Storage firms that keep large, busy data sets need more drives than a server can hold. They want a 4U rack disk shelf for 24 hot-swap 3.5 inch drives, with its own power, cooling and data links. It runs day and night in a dry, indoor data hall.

Drives come out at the front. Power, cooling and data units come out at the rear while the shelf runs, straight and without tools. Two separate data paths must reach every drive, and a later model must have room for two more data units. Data units follow the Storage Bridge Bay outline, 215 mm wide. Each has two QSFP and two RJ45 ports.

The shelf takes our current drive carrier. The carrier is guided on both sides, latches in an opening 5.5 x 12.5 mm centred 7.5 mm behind the mouth, and earths on bare metal about 33 mm behind it.

We make 20,000 a year. It is a mid-priced product, so cost matters, but not above uptime. We are a sheet-metal and plastics shop. Our dies strike no form longer than 200 mm, and none inside another.

| Need | Target or limit |
|---|---|
| Rack (EIA-310, 19 inch, 4U) | 177 mm high, holes 465.1 mm apart, 450 mm between posts |
| Depth behind post faces, units in place, without cords | 700 mm at most |
| Projection before post faces | 40 mm at most |
| Mass without drives | 30 kg at most |
| Drives in carriers | 24, 180 N in all |
| Lifting, loaded | 50 kg, two people, one handhold each |
| Mains | 100 to 240 V, C14 inlets |
| Power | 600 W with any one power unit out |
| Cooling, front to rear | 600 W at 15 K air rise, one power unit stopped |
| Finger force to release a rear unit | 30 N at most |
| Hand force to seat or free a rear unit | 50 N at most |

**Design reasoning**

**What the brief comes down to**

- Inside 1.2 mm walls there are 441.6 mm of width and 174.6 mm of height.
- Two people on one handhold each put 250 N on a handle.
- Cooling needs 600 W / (1.2 kg/m³ x 1005 J/kgK x 15 K) = 33 l/s.
- Rear units must find their own connectors, because nobody can reach behind them.

**Fitting 24 drives into 4U**

1. **The drives lie flat, four across and six high.** Four drives take 406 mm of the width and six take 157 mm of the height. Upright drives lose: two rows need 203 mm of height, and one row of 24 needs 626 mm of width.

2. **Three dividers and two side guides carry the drives.** Each face has six tracks 26.7 mm high, with 102.5 mm between opposite ribs for a drive of 101.6 mm. The dividers are PC/ABS, 3 mm thick in the web, moulded over a 0.8 mm steel core. The core gives the carrier its latch edge and its bare earth stripe. Its lugs also tie floor to top. At the outer bays, a form in the side wall shows through the guide as a narrower stripe. It ends low in the top row, so the outer carriers there may earth on the divider alone.

3. **The deck between the tiers is only a front strip, 56 mm deep.** The ribs carry the drives, so the deck only has to tie the walls. Running it back to the midplane would add 435 x 150 x 1.2 mm of steel, about 0.6 kg.

**Getting power, data and air past one wall**

4. **One upright midplane joins the drives to the rear units.** It is FR4, 2.4 mm thick, and stands 198 mm behind the mouth. Loose cables could not mate blind. A closed board would stop the air, so it has slots between the connectors.

5. **A flanged steel bulkhead stands behind the midplane.** It is riveted to the walls and floor and holds the midplane, the dividers' ends and the partitions. Twelve guide pins, 5 mm thick and 30 mm long, line up the power and data units and earth them before their plugs meet.

6. **There are four power modules, two on each side, with the fans inside them.** Each gives 580 W. With only two, one out would leave 580 W for a 600 W load, and half the air. With four, three remain and give 1,740 W. Each module has an 80 mm counter-rotating fan pair and a back-draught shutter. The left pair lies upside down, so one design serves both sides.

7. **The centre holds four bays 216 mm wide.** Two take I/O modules and two take blanks. Each I/O module reaches one port of every drive. The blanks stop air from bypassing the drives, and they use the same tray, lever and catch as the I/O modules. Their bays have no sockets, and a tab of the bulkhead stops an I/O module there, so a later model with four needs a new midplane and bulkhead.

**Seating units by hand**

8. **Each rear unit has a cam lever.** A plain push of 50 N gives the plug 50 N. The power lever's hand end is 90 mm from its pivot and its toe works at 11 to 13 mm, so it multiplies the push seven to eight times. The module lever does so about eight to twelve times. As the unit slides in, the lever's heel meets a post and turns the toe in behind it.

9. **A sprung polycarbonate latch holds each lever.** The power latch is a paddle 32 x 1.8 mm (I = 15.6 mm⁴) with 1.6 mm of barb to free. Pressed at its tip, 33 mm from the foot, with the barb at 19.8 mm, it needs 6 x 2,300 x 15.6 x 1.6 / (19.8² x 79.2) = 11 N. The module latch's arm is 7.4 x 2.3 mm on average: 6 x 2,300 x 7.5 x 1.6 / (17² x 58) = 10 N.

**Handles inside 450 mm**

10. **Each of the four handles, two on a side, lies in a recess 2.6 mm deep.** The 5.4 mm plate on an unrecessed wall would make the shelf 455 mm wide. In the recess it is 449.6 mm.

11. **The loops are 4 mm hard-drawn wire.** Lifted, each leg carries 125 N at 46.7 mm from the plate's face: 125 x 46.7 / 6.28 mm³ = 930 MPa. Soft wire would bend. The same moment, taken within the plate's 5.4 mm, presses each slot end with over 1 kN, so the plates are sintered steel.

**Making it at 20,000 a year**

- **Base and top:** galvanised steel 1.2 mm, pierced, formed and blanked in dies. The base's walls go up on a brake. The top's long front form is struck in two halves of 198 mm. The pad in each front handle recess is riveted on, since a form can't stand inside a form.
- **Deck, bulkhead, shelves, cases, trays, covers and levers:** progressive dies. They need one thickness throughout, and clinch nuts where a thin sheet must hold a machine screw.
- **Dividers:** insert moulding, with the steel shut off at the stripe.
- **Guides, partitions, keepers, ears and latches:** injection moulding in flame-retardant grades, with draft, and windows at the snaps. Partitions are glass-filled PBT and keepers glass-filled nylon.
- **Handle loops:** bent cold and zinc plated. **Plates:** pressed from powder, sintered and painted.
- **Heat sinks:** sawn from an aluminium extrusion. **Circuit boards:** FR4, drilled, plated and reflow soldered.
- **Bought:** converters, fans, shutters, inlets, switches, cord retainers, connectors, guide pins, gaskets, chips and fasteners.

**Order of assembly**

1. Rivet handles, pads, side guides and nose guides to the base, with the operator panel's flat cable behind the left guide.
2. Lower the dividers into the floor and slide the deck in from the front. Rivet its tabs to the walls.
3. Join midplane and bulkhead by the guide pins. Lower them in, push them forward, screw them to the dividers and rivet the bulkhead to walls and floor.
4. Join the partitions by their two ties, push their tongues into the bulkhead and screw them to the floor.
5. Slide in and rivet the power shelves, then the keepers.
6. Fit the top, screw and rivet it, and stake the core lugs.
7. Fit the operator panel, ear blocks and ear covers.
8. Build the rear units with their levers on the bench, slide them in and latch them.
9. Test earth bonds, insulation and links.

**Check against the brief**

| Target | Verdict |
|---|---|
| Rack | 177 mm high, holes 465.1 mm apart: met. Width behind the flanges: to be tested, since 449.6 mm with handles down leaves only 0.4 mm for bends and paint; if tolerances take more, the plates must be thinner |
| Depth 700 mm | Met: 625 mm, with the cord clamp at the far end of its strap |
| Projection 40 mm | Shelf: met, 33.5 mm at the ear covers' bow. Carriers' fronts: not shown, to be measured in place |
| Mass 30 kg | To be tested: estimate 27 kg |
| 24 drives, 180 N | 24 bays: met. Load to be tested: the floor should sag about 0.3 mm |
| Our drive carrier | Tracks and latch openings: met. Earth: perhaps on one side only in the two outer bays of the top row; the buyer must say if that will do, or the guides need earth strips there |
| Lifting 50 kg | Not met until the handles change, then to be tested: 250 N a handle gives 930 MPa in the wire, and two people can keep the shelf level only by diagonally opposite handles |
| Mains | Met: 100 to 240 V converters, C14 inlets |
| 600 W, one unit out | Converters: met, 1,740 W remain. Midplane at full current: to be tested |
| 15 K, one unit stopped | To be tested: three fan pairs give 85 l/s in free air against 33 l/s needed, but the shelf's resistance is not measured |
| Release force 30 N | Met by calculation: 11 N on power modules, about 10 N on the others |
| Hand force 50 N | To be tested with the real connectors, and with the gaskets, since these drag before the levers bite |
| Two more data units later | Room only: two bays, without sockets |
| Rear units out while running | Straight, without tools: met by slides and hand latches. Live: to be tested |
| Two data paths | Lanes: met, 24 drives and two QSFP ports take 32 of 36. Board tracks: not in the model yet |
| Data units | 215 mm wide, two QSFP, two RJ45: met. Rest of the outline: to be checked against the standard |
| Day and night | Not shown: work out fan and converter life |
| Cost | Not costed |

**Handles that could drop or tip the shelf**

- The handles would not pass a threefold proof load. They are for two people lifting, not for hoisting. 3 x 930 = 2,790 MPa would bend the wire, so loops, pivots, plates, rivets and wall must be made to bear 750 N a handle, still inside 450 mm.
- Two people who take facing handles at one end will see the other end drop. A facing pair must stand at the loaded shelf's centre of mass, still to be worked out, and the bulkhead's tabs and nose guides may have to make room.

The model that follows still has the wire loops in their old places. Both changes hold up its release.

**Weak spots still open**

- An empty power bay has no flap, so air short-circuits through it. The time a module may be out must be worked out, or the bay given a flap.
- An opening power lever brushes the tip of the cord strap aside. The strap must be shorter or move.
- The foam gaskets at the tie are squeezed 39%, against 27% at the top, so they may age sooner. Foam 2.7 mm high there would be squeezed 26%.
- The midplane's temperature rise at full current is unproven, and changing the midplane means taking the shelf out of service. Its copper must be sized for at least 600 W / 12 V = 50 A.

design.py (build123d, millimetres) builds the pieces and their assembly, and ends with product, the parts list, where each made piece names the folder of its shop programs. Its other words: bodies: what moves as one, the first standing still; joins: how the copies of a body hold; joints: a tree, each at 0 in the pose drawn; stops: copies that meet at the end of a range; followers: pushed along until they touch; cables: drawn only; order: each copy with the way it comes from, and how far; show: about six seconds of the product at work; bends: pressed aside as the other moves; limbs: a latch, tab or flap that bends as part of its piece; carries: the load of its use; yearly: how many are made in a year; spec: the ratings, loads, sizes and flows of such a product; tools: tool points with their payload. Part 1 of 3:

FILE: design.py
"""4U disk shelf: 24 drive bays, four power and cooling modules, two I/O modules, two blanks."""
from math import copysign, cos, hypot, radians, tan

from build123d import *


ADD, CUT, KEEP = Mode.ADD, Mode.SUBTRACT, Mode.INTERSECT
SIDES = (1, -1)  # right, left

# Shell
HEIGHT, DEPTH, T = 177, 576, 1.2  # EIA-310: 4 x 44.45 less 0.8
MID = HEIGHT / 2
WALL = 222  # outside of each wall; all behind the flanges passes posts 450 apart
INNER = WALL - T
EDGE = 241.3  # EIA-310: 482.6 over the flanges
RACK_X, RACK_Z, RACK_HOLE = 232.55, (21.8, 110.7), 7  # EIA-310: 465.1 apart, middle holes of U1 and U3
RACK_Y, FOLD_GAPS = 4.3, ((0, 30.5), (100.5, 121.5))  # face of the flanges; their edges fold forward, except beside the rack screws
JOGGLE, LAP_Z, WALL_TOP = (160.6, 163), 164, 174.5
NOTCH_X, NOTCH_Y, LIP = 104, 506, 8.5
TAB_Y, TAB_Z = 590, ((8, 78), (99, 168))
RIVET_D, RIVET_HOLE, RIVET_POCKET = 3.2, 3.3, 5.6
SHORT_GRIP, LONG_GRIP, CLINCH_HOLE = 2 * T, 3.2, 4.2
TOP_RIVETS = [(y, 169.5) for y in (16, *range(60, 445, 48), 462, 487, 526, 556)]
DECK_RIVET = (20, MID - 17.5)
GUIDE_RIVETS = [(y, MID + z) for y in (20, 43.5) for z in (-67.5, -17.5, 17.5, 67.5) if (y, MID + z) != DECK_RIVET]
GUIDE_RIVETS += [(171, 18), (171, 156)]
BULKHEAD_RIVETS, PAD_T = [(191, z) for z in (13, 100, 155.5)], 1.3
NOSE_Y, NOSE_RIVETS = 283, (-56, 56)
KEEPER_RIVETS = [(470, 7.5), (496, 7.5), (567.5, 77), (567.5, 100)]
SHELF_TABS = ((470, 11.5), (496, -11.5))  # place and rise on the right wall; the left shelf lies upside down
WALL_RIVETS = GUIDE_RIVETS + [DECK_RIVET] + [(NOSE_Y, MID + z) for z in NOSE_RIVETS] + KEEPER_RIVETS

# Handles
HANDLE_Y, HANDLE_Z = (113, 392.5), 121.5
RECESS, RECESS_SIZE, RECESS_Z = 2.6, (117, 73), 102.5
DENT_SIZE, DENT_Z = (24, 8.5), 54.6
ROD, GROOVE, LOOP_W, LOOP_H, LOOP_R, STUB = 4, 4.2, 98, 50, 6, 18
PLATE_W, PLATE_Y, PLATE_T, PLATE_BEVEL = 114, (-14, 16), 5.4, 1.3
PLATE_RIVETS = [(0, -7), (-38.5, -7), (38.5, -7), (-48, 7.5), (48, 7.5)]
GROOVES, GROOVE_L = [(s * (LOOP_W / 2 - STUB / 2 - 1.5), 0) for s in SIDES], STUB - 2  # in the back
PAD_SIZE, PAD_Y, PAD_RIVETS = (66, 20), -24.5, [(-23, -21.5), (23, -21.5)]

# Drive bays: each takes the maker's own carrier with a 3.5 inch drive, 101.6 x 147 x 26.1
COLUMN, RIB_T, EDGE_RIB_T = 109.5, 2, 1.3
BAYS_X = [(k - 1.5) * COLUMN for k in range(4)]
DIVIDERS_X = (-COLUMN, 0, COLUMN)
TIERS_Z = (T, MID + T / 2)  # on the floor and on the deck
TRACK = (MID - 1.5 * T - 2 * EDGE_RIB_T - 2 * RIB_T) / 3  # alike in all rows
ROWS_Z = [floor + EDGE_RIB_T + TRACK / 2 + k * (TRACK + RIB_T) for floor in TIERS_Z for k in range(3)]
RIBS = list(zip([T] + [z + TRACK / 2 for z in ROWS_Z], [z - TRACK / 2 for z in ROWS_Z] + [HEIGHT - T]))
RIBS_Z = [sum(rib) / 2 for rib in RIBS]
PEGS = [(HANDLE_Y[0] + s * 19, z) for s in SIDES for z in RIBS_Z[3:5]]  # of the guide's ribs, behind plate and pad
WEB, RIB, CORE_T, CORE_Y = 3, 2, 0.8, 184
GUIDE_X = 2 * COLUMN - WEB / 2
LATCH_WINDOW, LATCH_Y = (5.5, 12.5), 7.5
SQUARE_WINDOW, SQUARE_Y, REAR_SQUARE_Y = (8, 5), 52, 175
STRIPE, STRIPE_H = (28, 38), 2.4  # bare steel for the carriers' earth springs
STRIPE_Y = sum(STRIPE) / 2
LUGS_Y, LUG, LUG_HOLE, LUG_SEAT = (LATCH_Y, STRIPE_Y), 3, 3.2, 4.8  # the cores' lugs are staked flush into countersinks
BEADS, BEAD_L, BEAD_H = ((34.5, 9), (68, 21)), 98, 0.6
LONG_BEAD, LONG_BEAD_H, LONG_BEAD_X = (198, BEADS[1][1]), 0.3, 100.5  # the top's long shallow form, struck in two halves
LABEL_SEAT, LABEL_SIZE, LABEL_H = (-191, 544), (36, 12), 0.25
DECK_Y, DECK_TAB = (-8, 48), (13, 26)
DECK_SLOT, DECK_DROP = (MID - 0.7, MID + 0.7), 24

# Midplane
PLANE_Y, PLANE_T, PLANE_X, PLANE_Z = 198, 2.4, 217.8, (2, 175)  # depth in the chassis
PLANE_BACK, BOSS_Z = PLANE_Y + PLANE_T, RIBS_Z[1::2]
PLANE_SCREWS = [(x, z) for x in DIVIDERS_X for z in BOSS_Z]
DRIVE_PORTS = [(x + 20.68, z - 26.1 / 2 + 3.5) for z in ROWS_Z[::-1] for x in BAYS_X]  # SFF-8323: 20.68 off centre, 3.5 over the base
AIR_SLOTS = [  # across a column of bays; two points are opposite corners
    [(-31, 159), (11, 167.5)], [(17, 140), (33.5, 147)], [(-38.5, 75), (-21.5, 82)], [(3, 80), (33, 88)], [(-37.5, 46.5), (-23.5, 52)],
    [(-22.5, 143.5), (-12, 132.5), (11.5, 132.5), (11.5, 143.5)], [(-43, 139.5), (-43, 127.5), (-31, 127.5)],
    [(-18, 47.5), (-6.5, 47.5), (-11, 52), (-18, 52)],
    [(3.5, 53), (3.5, 49.5), (9, 44), (13.5, 44), (13.5, 48), (26, 48), (26, 51), (39, 51), (39, 57.5), (19, 57.5), (14.5, 53)],
    [(-38, 102), (30, 116)], [(-38, 12), (30, 25)],  # where no power socket stands
]
AIR_HOLES = [(u, 112.5) for u in (-31, -15, 11, 15.5, 20, 24.5)] + [(u, 25) for u in (-37.5, -33, -16, 20.5, 25)]  # right column
OVER_SOCKET = 13.5  # the bulkhead's windows reach so far over a socket's middle
PANEL_PORT = (-208.5, 131)  # on the back
EARTH_TAB, EARTH_STUD, LUG_T = (91, 18), (91, 245), 0.8  # a wire bonds the ground planes to the floor

# Bulkhead behind the midplane
BULK_X, BULK_GAP, FLANGE_Y, DIMPLE = 215.5, 3.6, 215.5, (7, 9)  # dimples stand it off the midplane
BULK_Y = PLANE_BACK + BULK_GAP
BULK_BACK = BULK_Y + T
BULK_TAB, BULK_WINDOW = (185, 13), (90, 18)  # front edge and height of a side tab
FLOOR_RIVETS, SUNK_HEAD = [(x, FLANGE_Y - 5) for x in BAYS_X], 6
FINGERS_Z, FINGER = (13, 59, 118, 164), 8  # the partitions' tongues
PIN_D, PIN_L, PIN_HOLE, PIN_OFF = 5, 30, 5.25, 7  # guide pins, so far beyond each end of a plug
NOSE_DROP = 0.4  # a module's nose rides so much low, and floats up onto its guide pins

# Rear bays
STOP_Y, OVERTRAVEL = 218, 0.3  # the modules' noses stand here, just short of their stops
PART_X, PART_WEB, PART_RAIL, LEDGE_X = 108, 2, 112.6, 104.5
PART_SCREW_X, TOP_SCREWS_Y = PART_X + 2.3, (462, 565)
FLOOR_SCREWS_Y = (335, *TOP_SCREWS_Y)
RAIL_X, SHELF_X = 216.5, 218
TIES_Y, TIE_Z, KEEPER_Y = (350, 487), 91, 464.5
GASKET_W = 10  # conductive foam closes each seam of the rear bays against air and radio, and earths the modules
GASKETS = {"Bay": (190, 3.3), "Floor": (190, 12), "Case": (100, 2), "Wall": (68, 6.5), "Seam": (18, 7.5)}  # length, free height
WALL_GASKETS_Z, SEAMS_Z = (44, 126), [MID + s * z for s in SIDES for z in (27.5, 58.5)]
PIVOT_Y, SWING, LEVER_T = 12, 74, 1.5
ENGAGE, RELEASE, BARB = 10.5, 7, 1.6  # the levers move a module over its last 10; the latches bend 7 degrees to free their barbs
PIVOT_HOLE, EYE, LUG_W, LATCH_PLAY, ARM_W = 4.1, 5.15, 24, 0.4, 5.3
POWER_SHOULDER, MODULE_SHOULDER = LEVER_T + 0.3, LEVER_T + 0.15
TOE = [(4, -ARM_W), (9, 0.3), (13, 1.5), (13, ARM_W)]  # about the pivot, alike on all levers
HEEL = [(6, ARM_W), (3.5, 8), (2.5, 12.6), (-1, 12.6), (-6, ARM_W)]  # meets the post as the module slides in, and turns the toe into its window
TOE_WINDOW, POST = (PIVOT_Y - 4, PIVOT_Y + 5.5), 4.5  # the post behind the window stands between toe and heel

# Power module, about the middle of its rear face
PSU_X, PSU_Y, PSU_W, PSU_H, PSU_T, SKID = 164.5, 554, 51.5, 42, 0.8, 1.2
PSU_Z = [floor + SKID + PSU_H for floor in TIERS_Z]
PSU_L, PSU_PIVOT, BAR_Y, BAR_X = PSU_Y - STOP_Y, 41.2, 22, (-49, -25)
FAN_X, FAN_L, FAN_HOLES, FAN_SCREW_HOLE = -10.5, 76, 71.5, 5  # 80 mm fan
FAN_SCREWS = [(FAN_X + i * FAN_HOLES / 2, k * FAN_HOLES / 2) for i in SIDES for k in SIDES]
CELL, CELL_PITCH = 4.8, 5.7
INLET, INLET_SIZE, SWITCH, SWITCH_SIZE = (39.5, -17), (19.4, 27.4), (39.5, 13), (19.2, 12.8)  # their bodies, behind the bezels
INLET_EAR, BEZEL_T, TAGS_Y, FILTER_Y = 18.8, 2, -22, -36
GREEN_LAMP, AMBER_LAMPS = (36.5, 32), [(44, 32), (36.5, 24), (44, 24)]
CASE_RIVETS, CASE_EARTH = [(36, -8), (-44.5, -300)], (41, -36)
SHUTTER_L, DOOR_X, DOOR_Y, DOOR_OPEN = 38, 2, -35.6, 75  # before the fan
FEET = [(-30, -320), (40, -320), (0, -124)]
POWER_PLUG, POWER_PLUG_SIZE = (0, -29), (52, 8)
RETAINER, RETAINER_TILT, SIDE_VENTS = (18, -21), 28, (408, 428, 448)
STRAP_W, STRAP_T, STRAP_Y, STRAP_R, STRAP_ARC = 6, 1.4, 4, 58, 76  # the cord retainer's strap hangs in an arc, curled inside the lever's swing
CLAMP_L, CLAMP_AT, CLAMP_RUN, RING_R, RING_T, RING_Z = 15, 39, (-30, 24), 9, 1.2, -10  # place and run in degrees of that arc
BAND_HINGE = (RING_T / 2 - RING_R, RING_Z)
VENT, VENT_PITCH = 4.5, 6  # slots that keep a finger from the mains
BLADE_X, BLADE_T, BLADE_L, BLADE_LEAN, FOOT_T, BAR_WINDOW = -44.5, 1.8, 36, 3.3, 3, (-45.5, -30)

# I/O module and blank, about the foot of the face; outline after Storage Bridge Bay, with the maker's own lever
MOD_Y, MOD_W, MOD_H, MOD_T, MOD_PIVOT = 502, 107.5, 38.4, 1, -98
MOD_L, MOD_GAP = MOD_Y - STOP_Y, 2.4
IO_Z = (50.6, 135)
COVER_SCREWS = [(s * 99.5, y) for s in SIDES for y in (-30, -254)]
STANDOFFS, STANDOFF_H = [(54.5, -14), (-48, -14), (0, -110), (-80, -262), (80, -262)], 20
BOARD_W, BOARD_Y, BOARD_T = 91, (-281, -1.5), 1.6
BOARD_Z = STANDOFF_H + BOARD_T
JACKS_X, JACK_SIZE, CAGES_X, CAGE_SIZE = (71, 38), (16, 13.5), (-24.5, -71.5), (19.15, 9.65)
IO_LAMPS_X, IO_LAMP_Z = (87, -42.5, -86.5), 27.5
IO_PLUG, IO_PLUG_SIZE = (40, BOARD_Z + 5), (56, 10)
CHIP, CHIP_SIZE, CHIP_H, SINK_L = (0.5, -175.5), 27, 2.4, 60
BLADE_Z, GRIP_Z, GRIP_Y, HOOK_Z = MOD_T + 0.05, 7.6, 20.3, 10.5
LATCH_RIVETS, CATCH_RIVETS = [(-18, PIVOT_Y), (0, PIVOT_Y)], [(42, 10), (92, 10)]
ARM_X, ARM_T, ARM_ROOT = 23, 2.4, 3.6
LATCH_X, WEDGE_X, WEDGE_Y = 25, 7.5, 30  # the thumb's wedge rises from WEDGE_X to the latch's end

# Ears, about their middle line
EAR_W, COVER_WALL, COVER_D, COVER_BOW = 10.9, 1.3, 22, 6
EAR_X = EDGE - EAR_W
BLOCK_W, BLOCK_D, BLOCK_WALL = EAR_W - COVER_WALL - 0.2, 19, 1.5
RELIEF_Z, RELIEF_D, SHUT_OFF = (12, 118.5), 7.5, 4  # in the cover's outer side; its ends lean, like all faces where the mould shuts
EAR_SCREWS_Z, EAR_POST = (82, 168.5), 4
BARB_Y, TONGUE, SNAP, SLIT_X, SLIT_W = -3.2, 13.5, 4.6, 4.6, 3
DISPLAY, DISPLAY_Z, DISPLAY_Y = (13.4, 10), 132, -21.5
LAMPS = [(-5.5, z) for z in (157.5, 151.5, 145.5)]
BUTTON, PANEL_SCREW = (2.5, 155), (2.5, 145)
PANEL_Y, PANEL_W, LENS_W, PANEL_Z = -11.5, 7.5, 7.05, (122.5, 162.5)
RIBBON_PORT, RIBBON_Z = (0, 130), BOSS_Z[2]


def span(*ranges):
    """Middle and size of what lies between two values on each axis."""
    return tuple(sum(r) / 2 for r in ranges), [abs(r[1] - r[0]) for r in ranges]


def pm(half, at=0):
    return at - half, at + half


def block(x, y, z, mode=ADD):
    middle, size = span(x, y, z)
    with Locations(middle):
        Box(*size, mode=mode)


def pane(u, v, r=0, mode=ADD):
    middle, size = span(u, v)
    with Locations(middle):
        RectangleRounded(*size, r, mode=mode) if r else Rectangle(*size, mode=mode)


def pattern(plane, points, size, depth, r=0, taper=0, mode=CUT):
    """Circles (one size) or rectangles (two) at points of a plane, extruded along its normal."""
    with BuildPart() as feature:
        with BuildSketch():
            pane(pm(size[0] / 2), pm(size[1] / 2), r) if isinstance(size, tuple) else Circle(size / 2)
        extrude(amount=depth, taper=taper)
    with Locations(plane), Locations(*points):
        add(feature.part, mode=mode)


def prism(plane, outline, depth, taper=0, mode=ADD, r=0):
    with BuildSketch(plane) as sketch:
        Polygon(*outline, align=None)
        if r:
            fillet(sketch.vertices(), r)
    extrude(sketch.sketch, depth, dir=plane.z_dir, taper=taper, mode=mode)


def at_x(x):
    return Plane.YZ.offset(x)


def at_y(y):
    """Sketches in x and z; positive depths run to the front."""
    return Plane.XZ.offset(-y)


def at_z(z):
    return Plane.XY.offset(z)


def bent(plane, path, t, depth):
    """Bent sheet along the middle line of its section; the inside radius is one thickness."""
    with BuildSketch(plane) as sketch:
        with BuildLine():
            FilletPolyline(*path, radius=1.5 * t)
        trace(line_width=t)
    extrude(sketch.sketch, depth, dir=plane.z_dir)


def emboss(plane, points, size, h, t, r=2):
    """Flat-topped forms with walls at 45 degrees; h is negative against the plane's normal."""
    for lower, mode in ((0, ADD), (t if h > 0 else -t, CUT)):
        pattern(plane.offset(-lower), points, tuple(s + 2 * abs(h) for s in size), h, r + abs(h), 45, mode)


def turned(profile):
    with BuildPart() as piece:
        with BuildSketch(Plane.XZ):
            Polygon(*profile, align=None)
        revolve()
    return piece.part


def handed(piece, side):
    return piece if side > 0 else piece.mirror(Plane.YZ)


# ---------------------------------------------------------------- shell

def part_screws(ys):
    return [(s * PART_SCREW_X, y) for s in SIDES for y in ys]


def seats(screws_y):
    """Places, hole and countersink for the dividers' lugs and for the partitions' screws."""
    return ([(x, y) for x in DIVIDERS_X for y in LUGS_Y], LUG_HOLE, LUG_SEAT), (part_screws(screws_y), 2.8, 3.8)


def shelf_rivets(side):
    return [(y, MID + side * rise) for y, rise in SHELF_TABS]


def deck_features(inside, rise, beads, screws_y):
    """Beads and the seats of lugs and screws, alike in floor and top."""
    for y, width in beads:
        emboss(at_z(inside), [(x, y) for x in BAYS_X], (BEAD_L, width), rise * BEAD_H, T)
    for points, hole, seat in seats(screws_y):
        with Locations(*[Pos(x, y, inside - rise * T) * Rot(X=90 + 90 * rise) for x, y in points]):
            CounterSinkHole(hole / 2, seat / 2, T, 90)


def make_base():
    x, y, recess_x = WALL - T / 2, RACK_Y + T / 2, INNER - RECESS
    with BuildPart() as base:
        bent(at_y(0), [(0, T / 2), (x, T / 2), (x, JOGGLE[0]), (x - T, JOGGLE[1]), (x - T, WALL_TOP)], T, -TAB_Y)
        with BuildSketch(Plane.YZ):  # rear tabs for the support rails
            pane((DEPTH, TAB_Y), (0, HEIGHT))
            for z in TAB_Z:
                pane((DEPTH - 10, TAB_Y), z, 4, CUT)
        extrude(amount=WALL, mode=CUT)
        block((0, NOTCH_X), (NOTCH_Y - 3, DEPTH), (0, T), CUT)
        bent(Plane.YZ, [(NOTCH_Y - 3, T / 2), (NOTCH_Y, T / 2), (NOTCH_Y, LIP)], T, NOTCH_X - 2)
        block((WALL - 6, WALL), (0, RACK_Y + 4), (0, HEIGHT), CUT)
        bent(at_z(5), [(x, RACK_Y + 4), (x, y), (EDGE - T / 2, y), (EDGE - T / 2, 0.2)], T, 153)  # rack flange with its folded edge
        for z in FOLD_GAPS:
            block((EDGE - 3, EDGE), (0, RACK_Y + T), z, CUT)
        pattern(at_y(RACK_Y + T), [(RACK_X, z) for z in RACK_Z], RACK_HOLE, T)
        pattern(at_y(RACK_Y + T), [(EAR_X, EAR_SCREWS_Z[0])], CLINCH_HOLE, T)
        emboss(at_x(INNER), [(y, RECESS_Z) for y in HANDLE_Y], RECESS_SIZE, -RECESS, T)
        # The finger dent stops 1.5 thicknesses short of the recess, since the die can't run two forms together
        emboss(at_x(INNER), [(y, DENT_Z) for y in HANDLE_Y], DENT_SIZE, -RECESS, T)
        emboss(at_x(INNER), [(STRIPE_Y, 81)], (6, 142), -STRIPE_H, T)
        handle = [(y + u, HANDLE_Z + v) for y in HANDLE_Y for u, v in PLATE_RIVETS]
        pad = [(HANDLE_Y[0] + u, HANDLE_Z + v) for u, v in PAD_RIVETS]
        pattern(at_x(recess_x), TOP_RIVETS + WALL_RIVETS + BULKHEAD_RIVETS + handle + pad, RIVET_HOLE, RECESS + T)
        pattern(at_x(recess_x), PEGS, (4.3, 1.8), T, 0.6)
        pattern(at_x(INNER), [(TAB_Y - 7, MID + s * 66) for s in SIDES], 5, T)
        mirror(about=Plane.YZ)
        for s in SIDES:
            pattern(at_x(s * INNER), shelf_rivets(s), RIVET_HOLE, s * T)
        deck_features(T, 1, BEADS, FLOOR_SCREWS_Y)
        with Locations(*[Pos(x, y) * Rot(X=180) for x, y in FLOOR_RIVETS]):
            CounterSinkHole(RIVET_HOLE / 2, SUNK_HEAD / 2, T, 120)
        pattern(Plane.XY, [EARTH_STUD], 3, T)
    return base.part


def make_top():
    x, y, z = WALL - T / 2, RACK_Y + T / 2, HEIGHT - T / 2
    with BuildPart() as top:
        bent(at_y(0), [(0, z), (x, z), (x, LAP_Z)], T, -DEPTH)
        pattern(at_z(HEIGHT), [(0, DEPTH)], (2 * NOTCH_X, 2 * (DEPTH - NOTCH_Y)), -T, 3)
        block((WALL - 6, WALL), (0, RACK_Y + 4), (0, HEIGHT), CUT)
        bent(at_z(LAP_Z), [(x, RACK_Y + 4), (x, y), (EDGE - 4, y)], T, 9)  # head of the rack flange
        pattern(at_y(RACK_Y + T), [(EAR_X, EAR_SCREWS_Z[1])], CLINCH_HOLE, T)
        pattern(at_x(INNER), TOP_RIVETS, RIVET_HOLE, T)
        pattern(at_x(INNER), [(y, 169) for y in (43, 273, 542)], 3, T)  # jig holes
        mirror(about=Plane.YZ)
        deck_features(HEIGHT - T, -1, BEADS[:1], TOP_SCREWS_Y)
        emboss(at_z(HEIGHT - T), [(s * LONG_BEAD_X, BEADS[1][0]) for s in SIDES], LONG_BEAD, -LONG_BEAD_H, T)
        emboss(at_z(HEIGHT - T), [LABEL_SEAT], LABEL_SIZE, -LABEL_H, T, 1)
        pattern(at_z(HEIGHT), [(0, 172)], 3, -T)
    return top.part


def make_deck():
    """About its middle plane."""
    x = GUIDE_X - 0.2
    with BuildPart() as deck:
        block((0, x - 1.5), DECK_Y, pm(T / 2))
        block((0, x), (1, DECK_Y[1]), pm(T / 2))
        bent(at_y(DECK_TAB[1]), [(x, 0), (INNER - T / 2, 0), (INNER - T / 2, -DECK_DROP)], T, DECK_TAB[1] - DECK_TAB[0])
        pattern(at_x(INNER), [(DECK_RIVET[0], DECK_RIVET[1] - MID)], RIVET_HOLE, -T)
        bent(at_y(-1), [(x - 1.5, 0), (x + 1.2, 0), (x + 1.2, -6)], T, -1 - DECK_Y[0])
        fillet(deck.edges().filter_by(Axis.X).filter_by_position(Axis.Z, -6.1, -5.9), 3)
        mirror(about=Plane.YZ)
        emboss(at_z(T / 2), [(x, BEADS[0][0]) for x in BAYS_X], (BEAD_L, BEADS[0][1]), BEAD_H, T)
    return deck.part

def make_loop():
    """About its pivot line, hanging toward -y."""
    x = LOOP_W / 2
    with BuildPart() as loop:
        with BuildLine() as path:
            FilletPolyline((STUB - x, 0), (-x, 0), (-x, -LOOP_H), (x, -LOOP_H), (x, 0), (x - STUB, 0), radius=LOOP_R)
        with BuildSketch(at_x(STUB - x)):
            Circle(ROD / 2)
        sweep(path=path.wire())
    return loop.part

def plate_outline():
    """Two slots let the loop's legs out; their ends stop it at 90 degrees."""
    with BuildSketch() as outline:
        pane(pm(PLATE_W / 2), PLATE_Y, 3)
        for s in SIDES:
            pane(pm(3.7, s * (LOOP_W / 2 - 1.4)), (-20, ROD / 2), 0.8, CUT)
    return outline.sketch


def make_plate():
    """On the floor of the recess; the bevel ends in a flat of 0.2."""
    middle, size = span(pm(PLATE_W / 2 - 0.2), (PLATE_Y[0] + 0.2, PLATE_Y[1] - 0.2))
    with BuildPart() as plate:
        extrude(plate_outline(), PLATE_T - PLATE_BEVEL)
        pattern(at_z(PLATE_T - PLATE_BEVEL), [middle], tuple(size), PLATE_BEVEL, 2.8, 45, ADD)
        extrude(plate_outline(), PLATE_T, mode=KEEP)
        pattern(Plane.XY, GROOVES, (GROOVE_L, GROOVE), GROOVE)
        pattern(at_z(LONG_GRIP - T), PLATE_RIVETS, RIVET_POCKET, PLATE_T)
        pattern(Plane.XY, PLATE_RIVETS, RIVET_HOLE, PLATE_T)
    return plate.part


def make_pad():
    # The island in the front recess is riveted on, since a form can't stand in a form
    with BuildPart() as pad:
        pattern(Plane.XY, [(0, PAD_Y)], PAD_SIZE, T, 3, mode=ADD)
        pattern(Plane.XY, PAD_RIVETS, RIVET_HOLE, T)
    return pad.part


# ---------------------------------------------------------------- drive bays

def bead_notch():
    """Room in a divider's upper edge for the top's long form."""
    block(pm(WEB + RIB), pm(LONG_BEAD[1] / 2 + 1.5, BEADS[1][0]), (HEIGHT - T - LONG_BEAD_H, HEIGHT), CUT)


def make_core(staked=True):
    """Steel heart of a divider: latch seats, earth stripe, and lugs that tie floor and top together."""
    side, flare = at_x(-CORE_T / 2), (LUG_SEAT - LUG_HOLE) / 2
    with BuildPart() as core:
        with BuildSketch(side):
            pane((0.3, CORE_Y), (T, HEIGHT - T))
            pane((0, DECK_Y[1] + 0.2), DECK_SLOT, mode=CUT)
        extrude(amount=CORE_T)
        half = [(LUG / 2, T), (LUG / 2, flare), (LUG / 2 + flare, 0)] if staked else [(LUG / 2, T), (LUG / 2, -flare ** 2 / LUG)]
        for y in LUGS_Y:
            prism(side, [(y + u, z) for u, z in half] + [(y - u, z) for u, z in half[::-1]], CORE_T)
        mirror(about=at_z(MID))
        bead_notch()
        pattern(side, [(LATCH_Y, z) for z in ROWS_Z], LATCH_WINDOW, CORE_T, 0.5)
        pattern(side, [(y, z) for y in (SQUARE_Y, REAR_SQUARE_Y) for z in ROWS_Z], SQUARE_WINDOW, CORE_T, 0.5)
        pattern(side, [(18, z) for z in ROWS_Z], 4, CORE_T)  # the skins join through these
        pattern(side, [((SQUARE_Y + REAR_SQUARE_Y) / 2, z) for z in ROWS_Z], (103, 20), CORE_T, 3)  # likewise
        pattern(side, [(STRIPE_Y, MID + s * 68) for s in SIDES], 3, CORE_T)
    return core.part


def make_divider():
    side = at_x(-WEB / 2)
    with BuildPart() as divider:
        for y in ((1, STRIPE[0]), (STRIPE[1], PLANE_Y)):
            block(pm(WEB / 2), y, (T, HEIGHT - T))
        for low, high in RIBS:
            pattern(at_z(low), [(0, (PLANE_Y - 0.8) / 2)], (WEB + 2 * RIB, PLANE_Y + 0.8), high - low, 2.5, mode=ADD)
        pattern(at_y(PLANE_Y), [(0, z) for z in BOSS_Z], WEB + 2 * RIB - 0.4, 12, mode=ADD)
        pattern(at_y(PLANE_Y), [(0, z) for z in BOSS_Z], 2.3, 9)
        block(pm(WEB + RIB), (-1, DECK_Y[1] + 0.2), DECK_SLOT, CUT)
        bead_notch()
        for y, size in ((LATCH_Y, LATCH_WINDOW), (SQUARE_Y, SQUARE_WINDOW), (REAR_SQUARE_Y, SQUARE_WINDOW)):
            pattern(side, [(y, z) for z in ROWS_Z], tuple(s + 0.6 for s in size), WEB, 0.8)
        add(make_core(), mode=CUT)
    return divider.part


def make_guide(side=1):
    """Tracks of the outer bays; it stands off the wall on pads, and has windows round the wall's forms."""
    face, back = at_x(GUIDE_X), GUIDE_X + 2
    with BuildPart() as guide:
        block((GUIDE_X, back), (0.3, PLANE_Y), (T, HEIGHT - T))
        pattern(face, [(LATCH_Y, z) for z in ROWS_Z], LATCH_WINDOW, 2, 0.5)
        pattern(face, [(SQUARE_Y, ROWS_Z[k]) for k in (0, 1, 5)], SQUARE_WINDOW, 2, 0.5)
        pattern(face, [(STRIPE_Y, 84)], (9, 152), 2, 1)
        if side < 0:  # room for the panel's flex to climb over the wall's stripe
            pattern(face, [(STRIPE_Y, RIBBON_Z)], (20, 7), 2, 1)
        pattern(face, [(HANDLE_Y[0], RECESS_Z)], tuple(s + 3.6 for s in RECESS_SIZE), 2, 2)
        pattern(face, [(HANDLE_Y[0], DENT_Z + 4)], (DENT_SIZE[0] + 3.6, DENT_SIZE[1] + 11.6), 2, 2)
        pattern(face, [DECK_RIVET, *TOP_RIVETS[:4]], RIVET_POCKET, 2)
        for z in RIBS:
            block((GUIDE_X - RIB, GUIDE_X), (0.3, PLANE_Y), z)
        pattern(at_x(back), GUIDE_RIVETS, RIVET_POCKET + 2.6, INNER - back, mode=ADD)
        pattern(face, GUIDE_RIVETS, RIVET_POCKET, INNER - T - GUIDE_X)
        pattern(face, GUIDE_RIVETS, RIVET_HOLE, INNER - GUIDE_X)
        pattern(face, PEGS, (4, 1.6), 1.8, 0.6, mode=ADD)
        pattern(at_y(PLANE_Y), [(GUIDE_X - 1.5, z) for z in BOSS_Z], (6.6, 6), 2, 2.9, mode=ADD)  # the midplane's seats lie behind the drives' ends
        for _, z in BULKHEAD_RIVETS:  # the bulkhead's tabs lie on pads
            block((GUIDE_X, back), (BULK_TAB[0] - 0.5, PLANE_Y), pm(BULK_TAB[1] / 2 + 0.5, z), CUT)
            block((INNER - PAD_T, INNER), (BULK_TAB[0] - 5, PLANE_Y), pm(5, z))
        pattern(face, BULKHEAD_RIVETS, RIVET_HOLE, INNER - GUIDE_X)
        block((GUIDE_X - RIB, GUIDE_X), (0, DECK_Y[1] + 0.2), DECK_SLOT, CUT)
        way_in = (0, DECK_TAB[1] + 0.3)  # the deck's tab slides in behind the guide, its neck in a slit
        block((GUIDE_X, back), way_in, DECK_SLOT, CUT)
        block((back - 1, back), way_in, (MID - 2.2, MID), CUT)
        block((back - 0.3, back), way_in, (MID - DECK_DROP - 0.5, MID), CUT)
    return handed(guide.part, side)


def rear_ports():
    """Middles (x, z) of the power and I/O sockets."""
    power = [(s * (PSU_X + POWER_PLUG[0]), z + s * POWER_PLUG[1]) for s in SIDES for z in PSU_Z]
    return power, [(IO_PLUG[0], z + IO_PLUG[1]) for z in IO_Z]


def pins(at, size):
    """Places of the two guide pins that flank a plug."""
    return [(at[0] + s * (size[0] / 2 + PIN_OFF), at[1]) for s in SIDES]


def sockets():
    """Middle and plug size of each rear socket."""
    return [(at, size) for places, size in zip(rear_ports(), (POWER_PLUG_SIZE, IO_PLUG_SIZE)) for at in places]


def guide_pins():
    return [pin for at, size in sockets() for pin in pins(at, size)]


def open_bays():
    """Middles of the drive bays that have no socket behind them."""
    return [(x, z) for x in BAYS_X for z in ROWS_Z if all(hypot(x - u, z - v) > 20 for (u, v), _ in sockets())]


def air_slots():
    """Each column's outlines, less those that would meet a socket or the panel's port."""
    taken = [(at, (w / 2 + PIN_OFF + 4, h / 2 + 2)) for at, (w, h) in sockets()] + [(PANEL_PORT, (6, 6))]
    for x in BAYS_X:
        for slot in AIR_SLOTS:
            (u0, *_, u1), (z0, *_, z1) = sorted(x + u for u, _ in slot), sorted(z for _, z in slot)
            if not any(u0 - w < u < u1 + w and z0 - h < z < z1 + h for (u, z), (w, h) in taken):
                yield [(x + u, z) for u, z in slot] if len(slot) > 2 else [(u0, z0), (u1, z0), (u1, z1), (u0, z1)]


def make_midplane():
    """Lying flat, its drive side up: y is the height in the chassis."""
    with BuildPart() as board:
        with BuildSketch() as slots:
            for outline in air_slots():
                Polygon(*outline, align=None)
            fillet(slots.vertices(), 1.2)
        with BuildSketch() as plate:
            pane(pm(PLANE_X), PLANE_Z)
            add(slots.sketch, mode=CUT)
        extrude(plate.sketch, PLANE_T)
        pattern(Plane.XY, [(BAYS_X[-1] + u, z) for u, z in AIR_HOLES], 3, PLANE_T)
        pattern(Plane.XY, PLANE_SCREWS + guide_pins(), 3.2, PLANE_T)
    return board.part


def make_bulkhead():
    # A flanged wall from side to side: it carries the midplane, the dividers' and partitions' ends and the floor
    x, y, face, (tab_y, tab_h) = INNER - PAD_T - T / 2, BULK_Y + T / 2, at_y(BULK_BACK), BULK_TAB
    with BuildPart() as wall:
        bent(Plane.YZ, [(FLANGE_Y, 1.5 * T), (y, 1.5 * T), (y, HEIGHT - 1.5 * T), (FLANGE_Y, HEIGHT - 1.5 * T)], T, BULK_X)
        for _, z in BULKHEAD_RIVETS:
            bent(at_z(z - tab_h / 2), [(BULK_X - 1, y), (x, y), (x, tab_y)], T, tab_h)
        pattern(at_x(x - T / 2), BULKHEAD_RIVETS, RIVET_HOLE, T)
        pattern(face, [(PART_X + PART_WEB / 2, z) for z in FINGERS_Z], (PART_WEB + 0.3, FINGER + 0.2), T)
        mirror(about=Plane.YZ)
        emboss(at_y(BULK_Y), PLANE_SCREWS, DIMPLE, BULK_GAP, T, 3)
        pattern(face, PLANE_SCREWS + guide_pins(), 3.2, BULK_GAP + T)
        pattern(at_z(T), FLOOR_RIVETS, RIVET_HOLE, T)
        pattern(face, [(u, z + 1) for u, z in open_bays()], BULK_WINDOW, T, 1)
        for (u, z), (w, h) in sockets():
            middle, size = span(pm(w / 2 + 2.5, u), (z - h / 2 - 2.5, min(z + OVER_SOCKET, HEIGHT - 6)))
            pattern(face, [middle], tuple(size), T, 1)
        for z in ROWS_Z[::3]:  # a key in each blank's bay stops the plug of an I/O module
            bent(at_x(-IO_PLUG[0] - 30), [(y, z + BULK_WINDOW[1] / 2 + 2), (y, z + 5.5), (STOP_Y - 0.5, z + 5.5)], T, 58)
    return wall.part


# ---------------------------------------------------------------- rear bays

def make_partition(side=1):
    """Ledges for the centre modules on one face, rails for the power modules on the other."""
    back, front, ((middle,), (length,)) = PART_X + PART_WEB, STOP_Y - OVERTRAVEL - 2, span((STOP_Y - 1, DEPTH))
    ledges = {2: [z - 1 for z in IO_Z], 1.5: [z + h for z in IO_Z for h in (MOD_H + 1.15, -MOD_GAP - MOD_H - 0.75)]}
    near, far = (MOD_Y + y for y in TOE_WINDOW)
    rails = [T, HEIGHT - T - 2, DECK_SLOT[0] - 2, DECK_SLOT[1]] + [z - 1 + s * 30 for z in PSU_Z for s in SIDES]
    with BuildPart() as wall:
        block((PART_X, back), (front, DEPTH), (T, HEIGHT - T))
        for z in FINGERS_Z:  # tongues stand in the bulkhead; the centre drives' air passes between them
            block((PART_X, back), (BULK_BACK, front), pm(FINGER / 2 + 3, z))
            block((PART_X, back), (BULK_Y - 1.5, BULK_BACK), pm(FINGER / 2, z))
        for thick, heights in ledges.items():
            pattern(at_x(PART_X), [(middle, z) for z in heights], (length, thick), LEDGE_X - PART_X, taper=1, mode=ADD)
        for z in IO_Z:
            block((LEDGE_X, PART_X), (STOP_Y - 1, 400), (z - NOSE_DROP, z), CUT)
        pattern(at_x(back), [(middle, z + 1) for z in rails], (length, 2), PART_RAIL - back, mode=ADD)
        for x, reach in ((PART_X, LEDGE_X - PART_X), (back, 6)):  # stops
            pattern(at_x(x), [(front + 1, MID)], (2, HEIGHT - 2 * T), reach, taper=1, mode=ADD)
        for z in ((T, DECK_SLOT[0]), (DECK_SLOT[1], HEIGHT - T)):  # baffle beside the power modules
            block((back, PART_RAIL), pm(1, PSU_Y - 5), z)
        for z, way, screws in ((T, 1, FLOOR_SCREWS_Y), (HEIGHT - T, -1, TOP_SCREWS_Y)):
            for y in screws:
                block((back, PART_RAIL), pm(2.5, y), (z, z + 8 * way))
                pattern(at_z(z), [(PART_SCREW_X, y)], 1.8, 6 * way)
        for z in IO_Z:  # for each lever a window for the toe, a post, and a channel for the heel
            block((back, PART_RAIL), (near - 3.5, DEPTH), pm(7, z - MOD_GAP / 2))
            for s in SIDES:
                block((PART_X, PART_RAIL), (near, far), pm(1.7, z - MOD_GAP / 2 + s * 3.4), CUT)
                block((PART_X, PART_X + 3.2), (far + POST, DEPTH), pm(1.7, z - MOD_GAP / 2 + s * 3.4), CUT)
        pattern(at_x(PART_X), [(TIES_Y[1], z) for z in SEAMS_Z], (GASKET_W, GASKETS["Seam"][0]), PART_WEB)
        pattern(at_x(PART_X), [(y, z + 15) for y in SIDE_VENTS for z in IO_Z], (16, 14), PART_WEB, 2)
        pattern(at_x(PART_X), [(y, TIE_Z + T / 2 + 0.1) for y in TIES_Y], (16.4, T + 0.2), PART_WEB)
    return handed(wall.part, side)


def make_tie():
    """Strip between the two pairs of centre bays."""
    with BuildPart() as tie:
        with BuildSketch():
            pane(pm(PART_X - 0.05), pm(17), 1)
            pane(pm(PART_X + PART_WEB - 0.1), pm(8), 1)
        extrude(amount=T)
    return tie.part


def make_shelf():
    """Floor of an upper power bay: it lies in grooves on both sides, and two tabs rivet and bond it to the wall."""
    with BuildPart() as shelf:
        with BuildSketch(at_z(-T / 2)):
            pane((PART_X + PART_WEB + 0.2, SHELF_X), (STOP_Y + 0.2, PSU_Y + TOE_WINDOW[1] - 0.2), 1)
            pane((PART_X + PART_WEB + 0.2, RAIL_X - 0.3), (PSU_Y, DEPTH), 1)
        extrude(amount=T)
        for y, rise in SHELF_TABS:
            bent(at_y(y + 6), [(SHELF_X - 1, 0), (INNER - T / 2, 0), (INNER - T / 2, rise + copysign(5.5, rise))], T, 12)
        pattern(at_x(INNER), SHELF_TABS, RIVET_HOLE, -T)
    return shelf.part


def make_nose_guide():
    # On the wall, about its middle: carries the shelf and leads the power modules' noses
    web, reach = INNER - SHELF_X - 0.2, INNER - RAIL_X
    with BuildPart() as guide:
        pattern(Plane.XY, [(0, 0)], (24, 126), web, 2, mode=ADD)
        pattern(at_z(web), [(0, s * 1.7) for s in SIDES], (24, 2), reach - web, mode=ADD)
        for y in pm(40, 1):
            prism(at_y(y), [(-12, web), (12, web), (4, reach), (-4, reach)], 2)
        pattern(at_z(T), [(0, z) for z in NOSE_RIVETS], RIVET_POCKET, web)
        pattern(Plane.XY, [(0, z) for z in NOSE_RIVETS], RIVET_HOLE, T)
    return guide.part


def make_keeper(side=1):
    """At the mouth of the power bays: the levers' toes work between its two posts, their heels behind the second."""
    face, front = SHELF_X + 0.2, KEEPER_Y
    near, far = (PSU_Y + y for y in TOE_WINDOW)
    with BuildPart() as keeper:
        block((face, INNER), (front, DEPTH), (2.5, JOGGLE[0] - 1))
        block((RAIL_X, INNER - T), (near - 2.7, DEPTH), (JOGGLE[0] - 1, WALL_TOP))
        block((RAIL_X, face), (near - 2.7, near), (2.5, JOGGLE[0]))
        prism(at_z(2.5), [(face, far), (face, DEPTH), (RAIL_X + 0.5, DEPTH), (RAIL_X, DEPTH - 1), (RAIL_X, far)], JOGGLE[0] - 2.5)
        for z in [DECK_SLOT[0] - 2, DECK_SLOT[1]] + [z - 1 + s * 22 for z in PSU_Z for s in SIDES]:
            block((RAIL_X, face), (front, near), (z, z + 2))
        block((RAIL_X, face), (front, near), DECK_SLOT, CUT)
        block((RAIL_X, INNER), (front, SHELF_TABS[1][0] + 8), pm(18.5, MID), CUT)
        for z in ((0, 5.5), pm(6, MID), (HEIGHT - 6.5, HEIGHT)):
            block((RAIL_X, INNER), (near, far), z, CUT)
        pattern(at_x(face), KEEPER_RIVETS, RIVET_POCKET, INNER - T - face)
        pattern(at_x(face), KEEPER_RIVETS, RIVET_HOLE, INNER - face)
    return handed(keeper.part, side)


def make_gasket(length, h):
    """Conductive fabric over foam, uncompressed; its sloping sides lead the modules in."""
    half = GASKET_W / 2
    with BuildPart() as gasket:
        prism(at_x(-length / 2), [(-half, 0), (half, 0), (half, 0.6 * h), (half - 2, h), (2 - half, h), (-half, 0.6 * h)], length)
    return gasket.part


def make_seam_gasket(length, h):
    """Stands through a partition, and is squeezed between a power module and a centre module."""
    with BuildPart() as gasket:
        add(make_gasket(length, h / 2))
        mirror(about=Plane.XY)
    return gasket.part


# ---------------------------------------------------------------- power module

def make_power_case():
    t, x, z = PSU_T, PSU_W - PSU_T / 2, PSU_H - PSU_T / 2
    with BuildPart() as case:
        bent(at_y(0), [(x, 0), (x, z), (-PSU_W, z)], t, PSU_L - 3)
        bent(Plane.XY, [(x, 3 - PSU_L), (x, t / 2 - PSU_L), (2 - PSU_W, t / 2 - PSU_L)], t, PSU_H - 3)
        pattern(at_z(PSU_H), [(PSU_PIVOT + 6.5 - LUG_W / 2, 5)], (LUG_W, 27), -t, 6, mode=ADD)
        pattern(at_z(PSU_H), [(PSU_PIVOT, PIVOT_Y)], PIVOT_HOLE, -t)
        for y, h in ((-PSU_L / 4, SKID), (-3 * PSU_L / 4, SKID - NOSE_DROP)):
            emboss(at_z(PSU_H), [(-20, y), (25, y)], (5, 120), h, t)
        pattern(at_z(PSU_H), CASE_RIVETS, RIVET_HOLE, -t)
        mirror(about=Plane.XY)
        pattern(at_z(-PSU_H), [*FEET, CASE_EARTH], 3.2, t)
        pattern(at_y(-PSU_L), [POWER_PLUG], tuple(s + 1 for s in POWER_PLUG_SIZE), -t, 0.5)
        pattern(at_y(-PSU_L), pins(POWER_PLUG, POWER_PLUG_SIZE), PIN_HOLE, -t)  # low only: turned over, the nose butts on the pins
        pattern(at_y(-PSU_L), [(k * VENT_PITCH, v) for k in range(-7, 8) for v in (-6, 22)], (VENT, 25), -t, 2)  # air inlet
    return case.part

def honeycomb():
    step = CELL_PITCH * cos(radians(30))
    cells = [(FAN_X + i * step, (k + i % 2 / 2) * CELL_PITCH) for i in range(-6, 8) for k in range(-7, 7)]
    ring = [(x, z) for x, z in cells if 19 < hypot(x - FAN_X, z) < 43 and abs(z) < 38]
    return [(x, z) for x, z in ring if all(hypot(x - u, z - v) > 6.3 for u, v in (*FAN_SCREWS, RETAINER))]

def make_power_cover():
    """Inner side and rear face, with the fan's grille."""
    t, x, z = PSU_T, PSU_T / 2 - PSU_W, PSU_H - 1.5 * PSU_T
    (tab_x, _), (_, tab_y) = CASE_RIVETS
    with BuildPart() as cover:
        bent(Plane.XY, [(x, 1 - PSU_L), (x, -t / 2), (PSU_W - 1.1, -t / 2)], t, z + 0.2)
        block(pm(6, tab_x), (-t, 0), (z - 2, PSU_H), CUT)
        bent(at_x(tab_x - 5), [(-t / 2, z - 2), (-t / 2, z), (-14, z)], t, 10)
        block(pm(t, x), pm(9, tab_y), (z - 2, PSU_H), CUT)
        bent(at_y(tab_y + 8), [(x, z - 2), (x, z), (x + 12, z)], t, 16)
        pattern(at_z(z - t / 2), CASE_RIVETS, RIVET_HOLE, t)
        mirror(about=Plane.XY)
        pattern(Plane.XZ, FAN_SCREWS, FAN_SCREW_HOLE, t)
        pattern(Plane.XZ, [GREEN_LAMP, *AMBER_LAMPS], 3.2, t)
        pattern(Plane.XZ, [RETAINER], 4, t)
        for at, size in ((INLET, INLET_SIZE), (SWITCH, SWITCH_SIZE)):
            pattern(Plane.XZ, [at], tuple(s + 0.2 for s in size), t)
        pattern(Plane.XZ, [(INLET[0], INLET[1] + INLET_EAR)], RIVET_HOLE, t)
        vents = [(SIDE_VENTS[1] - PSU_Y + k * VENT_PITCH, s * 20) for k in range(-4, 5) for s in SIDES]
        pattern(at_x(-PSU_W), vents, (VENT, 16), t, 2)
        with BuildSketch(Plane.XZ):
            RegularPolygon(CELL / 2, 6, major_radius=False)
        cell = extrude(amount=t, mode=Mode.PRIVATE)
        with Locations(*xz(honeycomb())):
            add(cell, mode=CUT)
    return cover.part


def make_power_lever():
    """A bail: cross bar with the latch's window, and two arms that end in toe and heel."""
    t, z = LEVER_T, PSU_H - PSU_T - 0.2 - LEVER_T / 2
    left, right = BAR_X
    with BuildPart() as lever:
        bent(at_x(left), [(BAR_Y - t / 2, 0), (BAR_Y - t / 2, z), (PIVOT_Y, z)], t, right - left)
        arm = [(left, PIVOT_Y + ARM_W), (left, FOOT_T + 3), (right, 0.1), (0, PIVOT_Y - ARM_W)]
        prism(at_z(z - t / 2), arm + [(PSU_PIVOT + u, PIVOT_Y + v) for u, v in TOE + HEEL], t, r=0.8)
        pattern(at_z(z - t / 2), [(PSU_PIVOT, PIVOT_Y)], EYE, t)
        mirror(about=Plane.XY)
        pattern(at_y(BAR_Y), [(sum(BAR_WINDOW) / 2, 0)], (BAR_WINDOW[1] - BAR_WINDOW[0], 36), t, 1)
    return lever.part


def make_power_latch():
    """A springy paddle that leans into the lever's window: one ramp leads the cross bar from its tip to its barb."""
    x, back, barb, seat, knee = BLADE_X, BLADE_X + BLADE_T, BAR_WINDOW[0] - BARB, BAR_Y + LATCH_PLAY, 29
    with BuildPart() as latch:
        prism(at_z(-16), [(x, 0), (back, 0), (back, knee), (back + BLADE_LEAN, BLADE_L), (x + BLADE_LEAN, BLADE_L), (x, knee)], 32)
        fillet(latch.edges().filter_by(Axis.X).group_by(Axis.Y)[-1], 3)
        prism(at_z(-13), [(x, seat), (barb, seat), (barb, seat + 0.8), (x, knee)], 26)
        pattern(at_x(back), [(FOOT_T / 2, 0)], (FOOT_T, 78.6), -8.3, taper=0.6, mode=ADD)
        with BuildSketch(Plane.XZ), Locations(*[(u + 3, v) for u, v in FAN_SCREWS if u < FAN_X]):
            SlotCenterToCenter(6, FAN_SCREW_HOLE)  # the thumb pushes their closed ends against two fan screws
        extrude(amount=-FOOT_T, mode=CUT)
    return latch.part


def make_converter():
    # Open converter with heat sinks, transformer and a mains filter beside the fan
    floor = PSU_T - PSU_H
    with BuildPart() as unit:
        block((-40, 47), (3 - PSU_L, -116), (-35, -33))
        pattern(at_z(floor), FEET, 7, -35 - floor, mode=ADD)
        pattern(at_z(floor), FEET, 3, 5)
        for x in (-24, 26):
            block(pm(2, x), (-300, -170), (-33, 25))
        block((-14, 16), (-250, -205), (-33, 3))
        pattern(at_z(-33), [(1, -130), (1, -160), (1, -280)], 25, 42, mode=ADD)
        block((31, 47), (-130, FILTER_Y), (-33, 36))  # 3.7 clear of the case
        block((33, 47), (FILTER_Y, -4), (22, 36))
    return unit.part


def snap_in(size, rim):
    """Body, bezel and two catches of a part that snaps into the power module's face."""
    with BuildPart() as body:
        pattern(Plane.XZ, [(0, 0)], size, -TAGS_Y, 0.5, mode=ADD)
        pattern(Plane.XZ, [(0, 0)], tuple(s + 2 * rim for s in size), -BEZEL_T, 1.5, mode=ADD)
        for s in SIDES:
            prism(at_x(-4), [(-PSU_T - 0.05, s * size[1] / 2), (-PSU_T - 0.05, s * (size[1] / 2 + 0.6)), (-6, s * size[1] / 2)], 8)
    return body.part


def make_inlet():
    """IEC 60320 C14: recess 24.25 x 16.3, pins 2 x 4 and 14 apart, earth 4 off and 3 longer. Its ear takes a rivet."""
    u, v = 16.3 / 2, 24.25 / 2
    with BuildPart() as inlet:
        add(snap_in(INLET_SIZE, 1.6))
        pattern(Plane.XZ, [(0, INLET_EAR - 1)], (7, 9), PSU_T - SHORT_GRIP, 2, mode=ADD)
        pattern(Plane.XZ, [(0, INLET_EAR)], RIVET_HOLE, -BEZEL_T)
        prism(at_y(BEZEL_T), [(-u, -v), (u - 4.5, -v), (u, 4.5 - v), (u, v - 4.5), (u - 4.5, v), (-u, v)], 17, mode=CUT)
        pattern(at_y(-15), [(-2, -7), (-2, 7)], (4, 2), -12, mode=ADD)
        pattern(at_y(-15), [(2, 0)], (4, 2), -15, mode=ADD)
    return inlet.part


def make_switch():
    with BuildPart() as switch:
        add(snap_in(SWITCH_SIZE, 1.1))
        prism(at_z(-5), [(-8, 2), (8, 2), (8, 5.5), (0, 3.2), (-8, 2.6)], 10)
    return switch.part


def make_lamp():
    with BuildPart() as lamp:
        pattern(at_y(-4), [(0, 0)], 3, -6.5, mode=ADD)
        fillet(lamp.edges().sort_by(Axis.Y)[-1], 1.3)
    return lamp.part


def make_fan():
    """Two counter-rotating 80 mm fans in one frame, holes of 4.3, 71.5 apart."""
    with BuildPart() as fan:
        pattern(Plane.XZ, [(0, 0)], (80, 80), FAN_L, 4, mode=ADD)
        pattern(Plane.XZ, [(0, 0)], 76, FAN_L)
        pattern(at_y(-2), [(0, 0)], 36, FAN_L - 4, mode=ADD)
        pattern(Plane.XZ, [(x - FAN_X, z) for x, z in FAN_SCREWS], 4.3, FAN_L)
        for y, pitch in ((-20, 35), (20 - FAN_L, -35)):
            with Locations(*[Pos(Y=y) * Rot(Y=72 * k) * Pos(X=27.5) * Rot(X=pitch) for k in range(5)]):
                Box(22, 18, 1.2)
    return fan.part


def make_shutter():
    """Back-draught shutter for an 80 mm fan, on four pegs: air that turns back swings its two doors onto their seats."""
    with BuildPart() as frame:
        pattern(Plane.XZ, [(0, 0)], (80, 80), SHUTTER_L, 4, mode=ADD)
        pattern(Plane.XZ, [(0, 0)], (77, 66), SHUTTER_L - 1.5)
        pattern(Plane.XZ, [(s * 19.5, 0) for s in SIDES], (33, 63), SHUTTER_L)
        pattern(Plane.XZ, [(x - FAN_X, z) for x, z in FAN_SCREWS], 4.38, -8, mode=ADD)
        pattern(at_z(-36), [(s * DOOR_X, DOOR_Y) for s in SIDES], 1.8, 72)
        block(pm(6.45), (DOOR_Y + 20, DOOR_Y + 22), pm(33))  # keeps the open doors spread
    return frame.part


def make_door():
    with BuildPart() as door:
        pattern(at_z(-32.7), [(17.4, 0)], (36.4, 1.6), 65.4, 0.79, mode=ADD)
        Cylinder(0.75, 71)
    return door.part


def along_strap(angle):
    return Pos(0, STRAP_Y, STRAP_R) * Rot(X=angle) * Pos(Z=-STRAP_R)


def strap_arc(play=0):
    """The strap's band, or with play its way through the clamp."""
    with BuildPart() as arc:
        with BuildSketch(at_y(STRAP_Y)):
            Rectangle(STRAP_W + 2 * play, STRAP_T + 2 * play)
        revolve(axis=Axis((0, STRAP_Y, STRAP_R), (1, 0, 0)), revolution_arc=STRAP_ARC)
    return arc.part


def make_strap():
    """Cord retainer: a push-in head and a ratchet strap with a tapered tip; a pip keeps the clamp on."""
    half = STRAP_W / 2
    with BuildPart() as strap:
        add(strap_arc())
        for s in SIDES:
            prism(Plane(along_strap(STRAP_ARC)).offset(-2), [(s * half, -7), (s * half, 1), (s * 1.2, 1), (s * 1.2, 0)], 4, mode=CUT)
        with Locations(*[along_strap(angle) * Pos(Z=STRAP_T / 2) for angle in range(12, 68, 3)]):
            Box(STRAP_W - 2, 1.2, 0.7, mode=CUT)
        with Locations(along_strap(CLAMP_AT + CLAMP_RUN[1]) * Pos(0, CLAMP_L / 2 + 0.7, -0.5)):
            Box(2, 1.2, 1.4)
        pattern(at_y(0), [(0, 0)], (16, 5), -STRAP_Y, 0.8, mode=ADD)
        pattern(at_y(0), [(0, 0)], 3.8, PSU_T + 0.1, mode=ADD)
        pattern(at_y(-PSU_T - 0.1), [(0, 0)], 4.8, 2.5, taper=20, mode=ADD)
    return strap.part


def half_ring(side):
    """One half of the ring that closes round the cord, in x and z."""
    with Locations((0, RING_Z)):
        Circle(RING_R)
        Circle(RING_R - RING_T, mode=CUT)
    pane(pm(RING_R), (RING_Z + side * 0.7, RING_Z + side * RING_R), mode=KEEP)


def make_clamp():
    """Slides on the strap, where a pawl holds it: saddle for the cord, seat of the band's hinge, and a catch with a thumb tab."""
    with BuildPart() as clamp:
        with BuildSketch(at_y(CLAMP_L / 2)):
            half_ring(1)
            pane((-RING_R - 1.5, RING_R + 3), (-2.2, -1))
            pane(pm(STRAP_W / 2 + 1.5), (-2.2, 2.6))
            pane((-RING_R - 1.5, RING_T - RING_R), (RING_Z + 0.7, -1))
            pane((RING_R + 1.8, RING_R + 3), (RING_Z + 1, -1))
            with Locations(BAND_HINGE):
                Circle(1.2, mode=CUT)
        extrude(amount=CLAMP_L)
        block((RING_R - 1.5, RING_R + 1.8), pm(4.2), (RING_Z, RING_Z + 6), CUT)
        prism(at_y(4), [(RING_R + 1.8, RING_Z + 1), (RING_R + 0.7, RING_Z + 2.9), (RING_R + 1.8, RING_Z + 2.9)], 8)
        pattern(at_z(RING_Z + 1), [(RING_R + 5, 0)], (6, 9), 1.2, 2, mode=ADD)
        pattern(at_z(1.4), [(0, CLAMP_L / 2 + 1)], (STRAP_W - 1, 6), 1.2, 1, mode=ADD)  # the pawl's release tab
        add(along_strap(CLAMP_AT).inverse() * strap_arc(0.1), mode=CUT)
    return clamp.part


def make_band():
    """The clamp's opening half; the barb of its tongue snaps under the catch."""
    with BuildPart() as band:
        with BuildSketch(at_y(CLAMP_L / 2)):
            half_ring(-1)
            with Locations(BAND_HINGE):
                Circle(1.1)
        extrude(amount=CLAMP_L)
        tongue = [(0, -1.5), (0, 3), (1.2, 3), (0, 5), (-RING_T, 5), (-RING_T, -1.5)]
        prism(at_y(4), [(RING_R + u, RING_Z + v) for u, v in tongue], 8)
        with Locations(*[Pos(Z=RING_Z) * Rot(Y=angle) * Pos(X=RING_R) for angle in (20, 32, 44)]):
            Box(1.6, 8, 0.9)
    return band.part
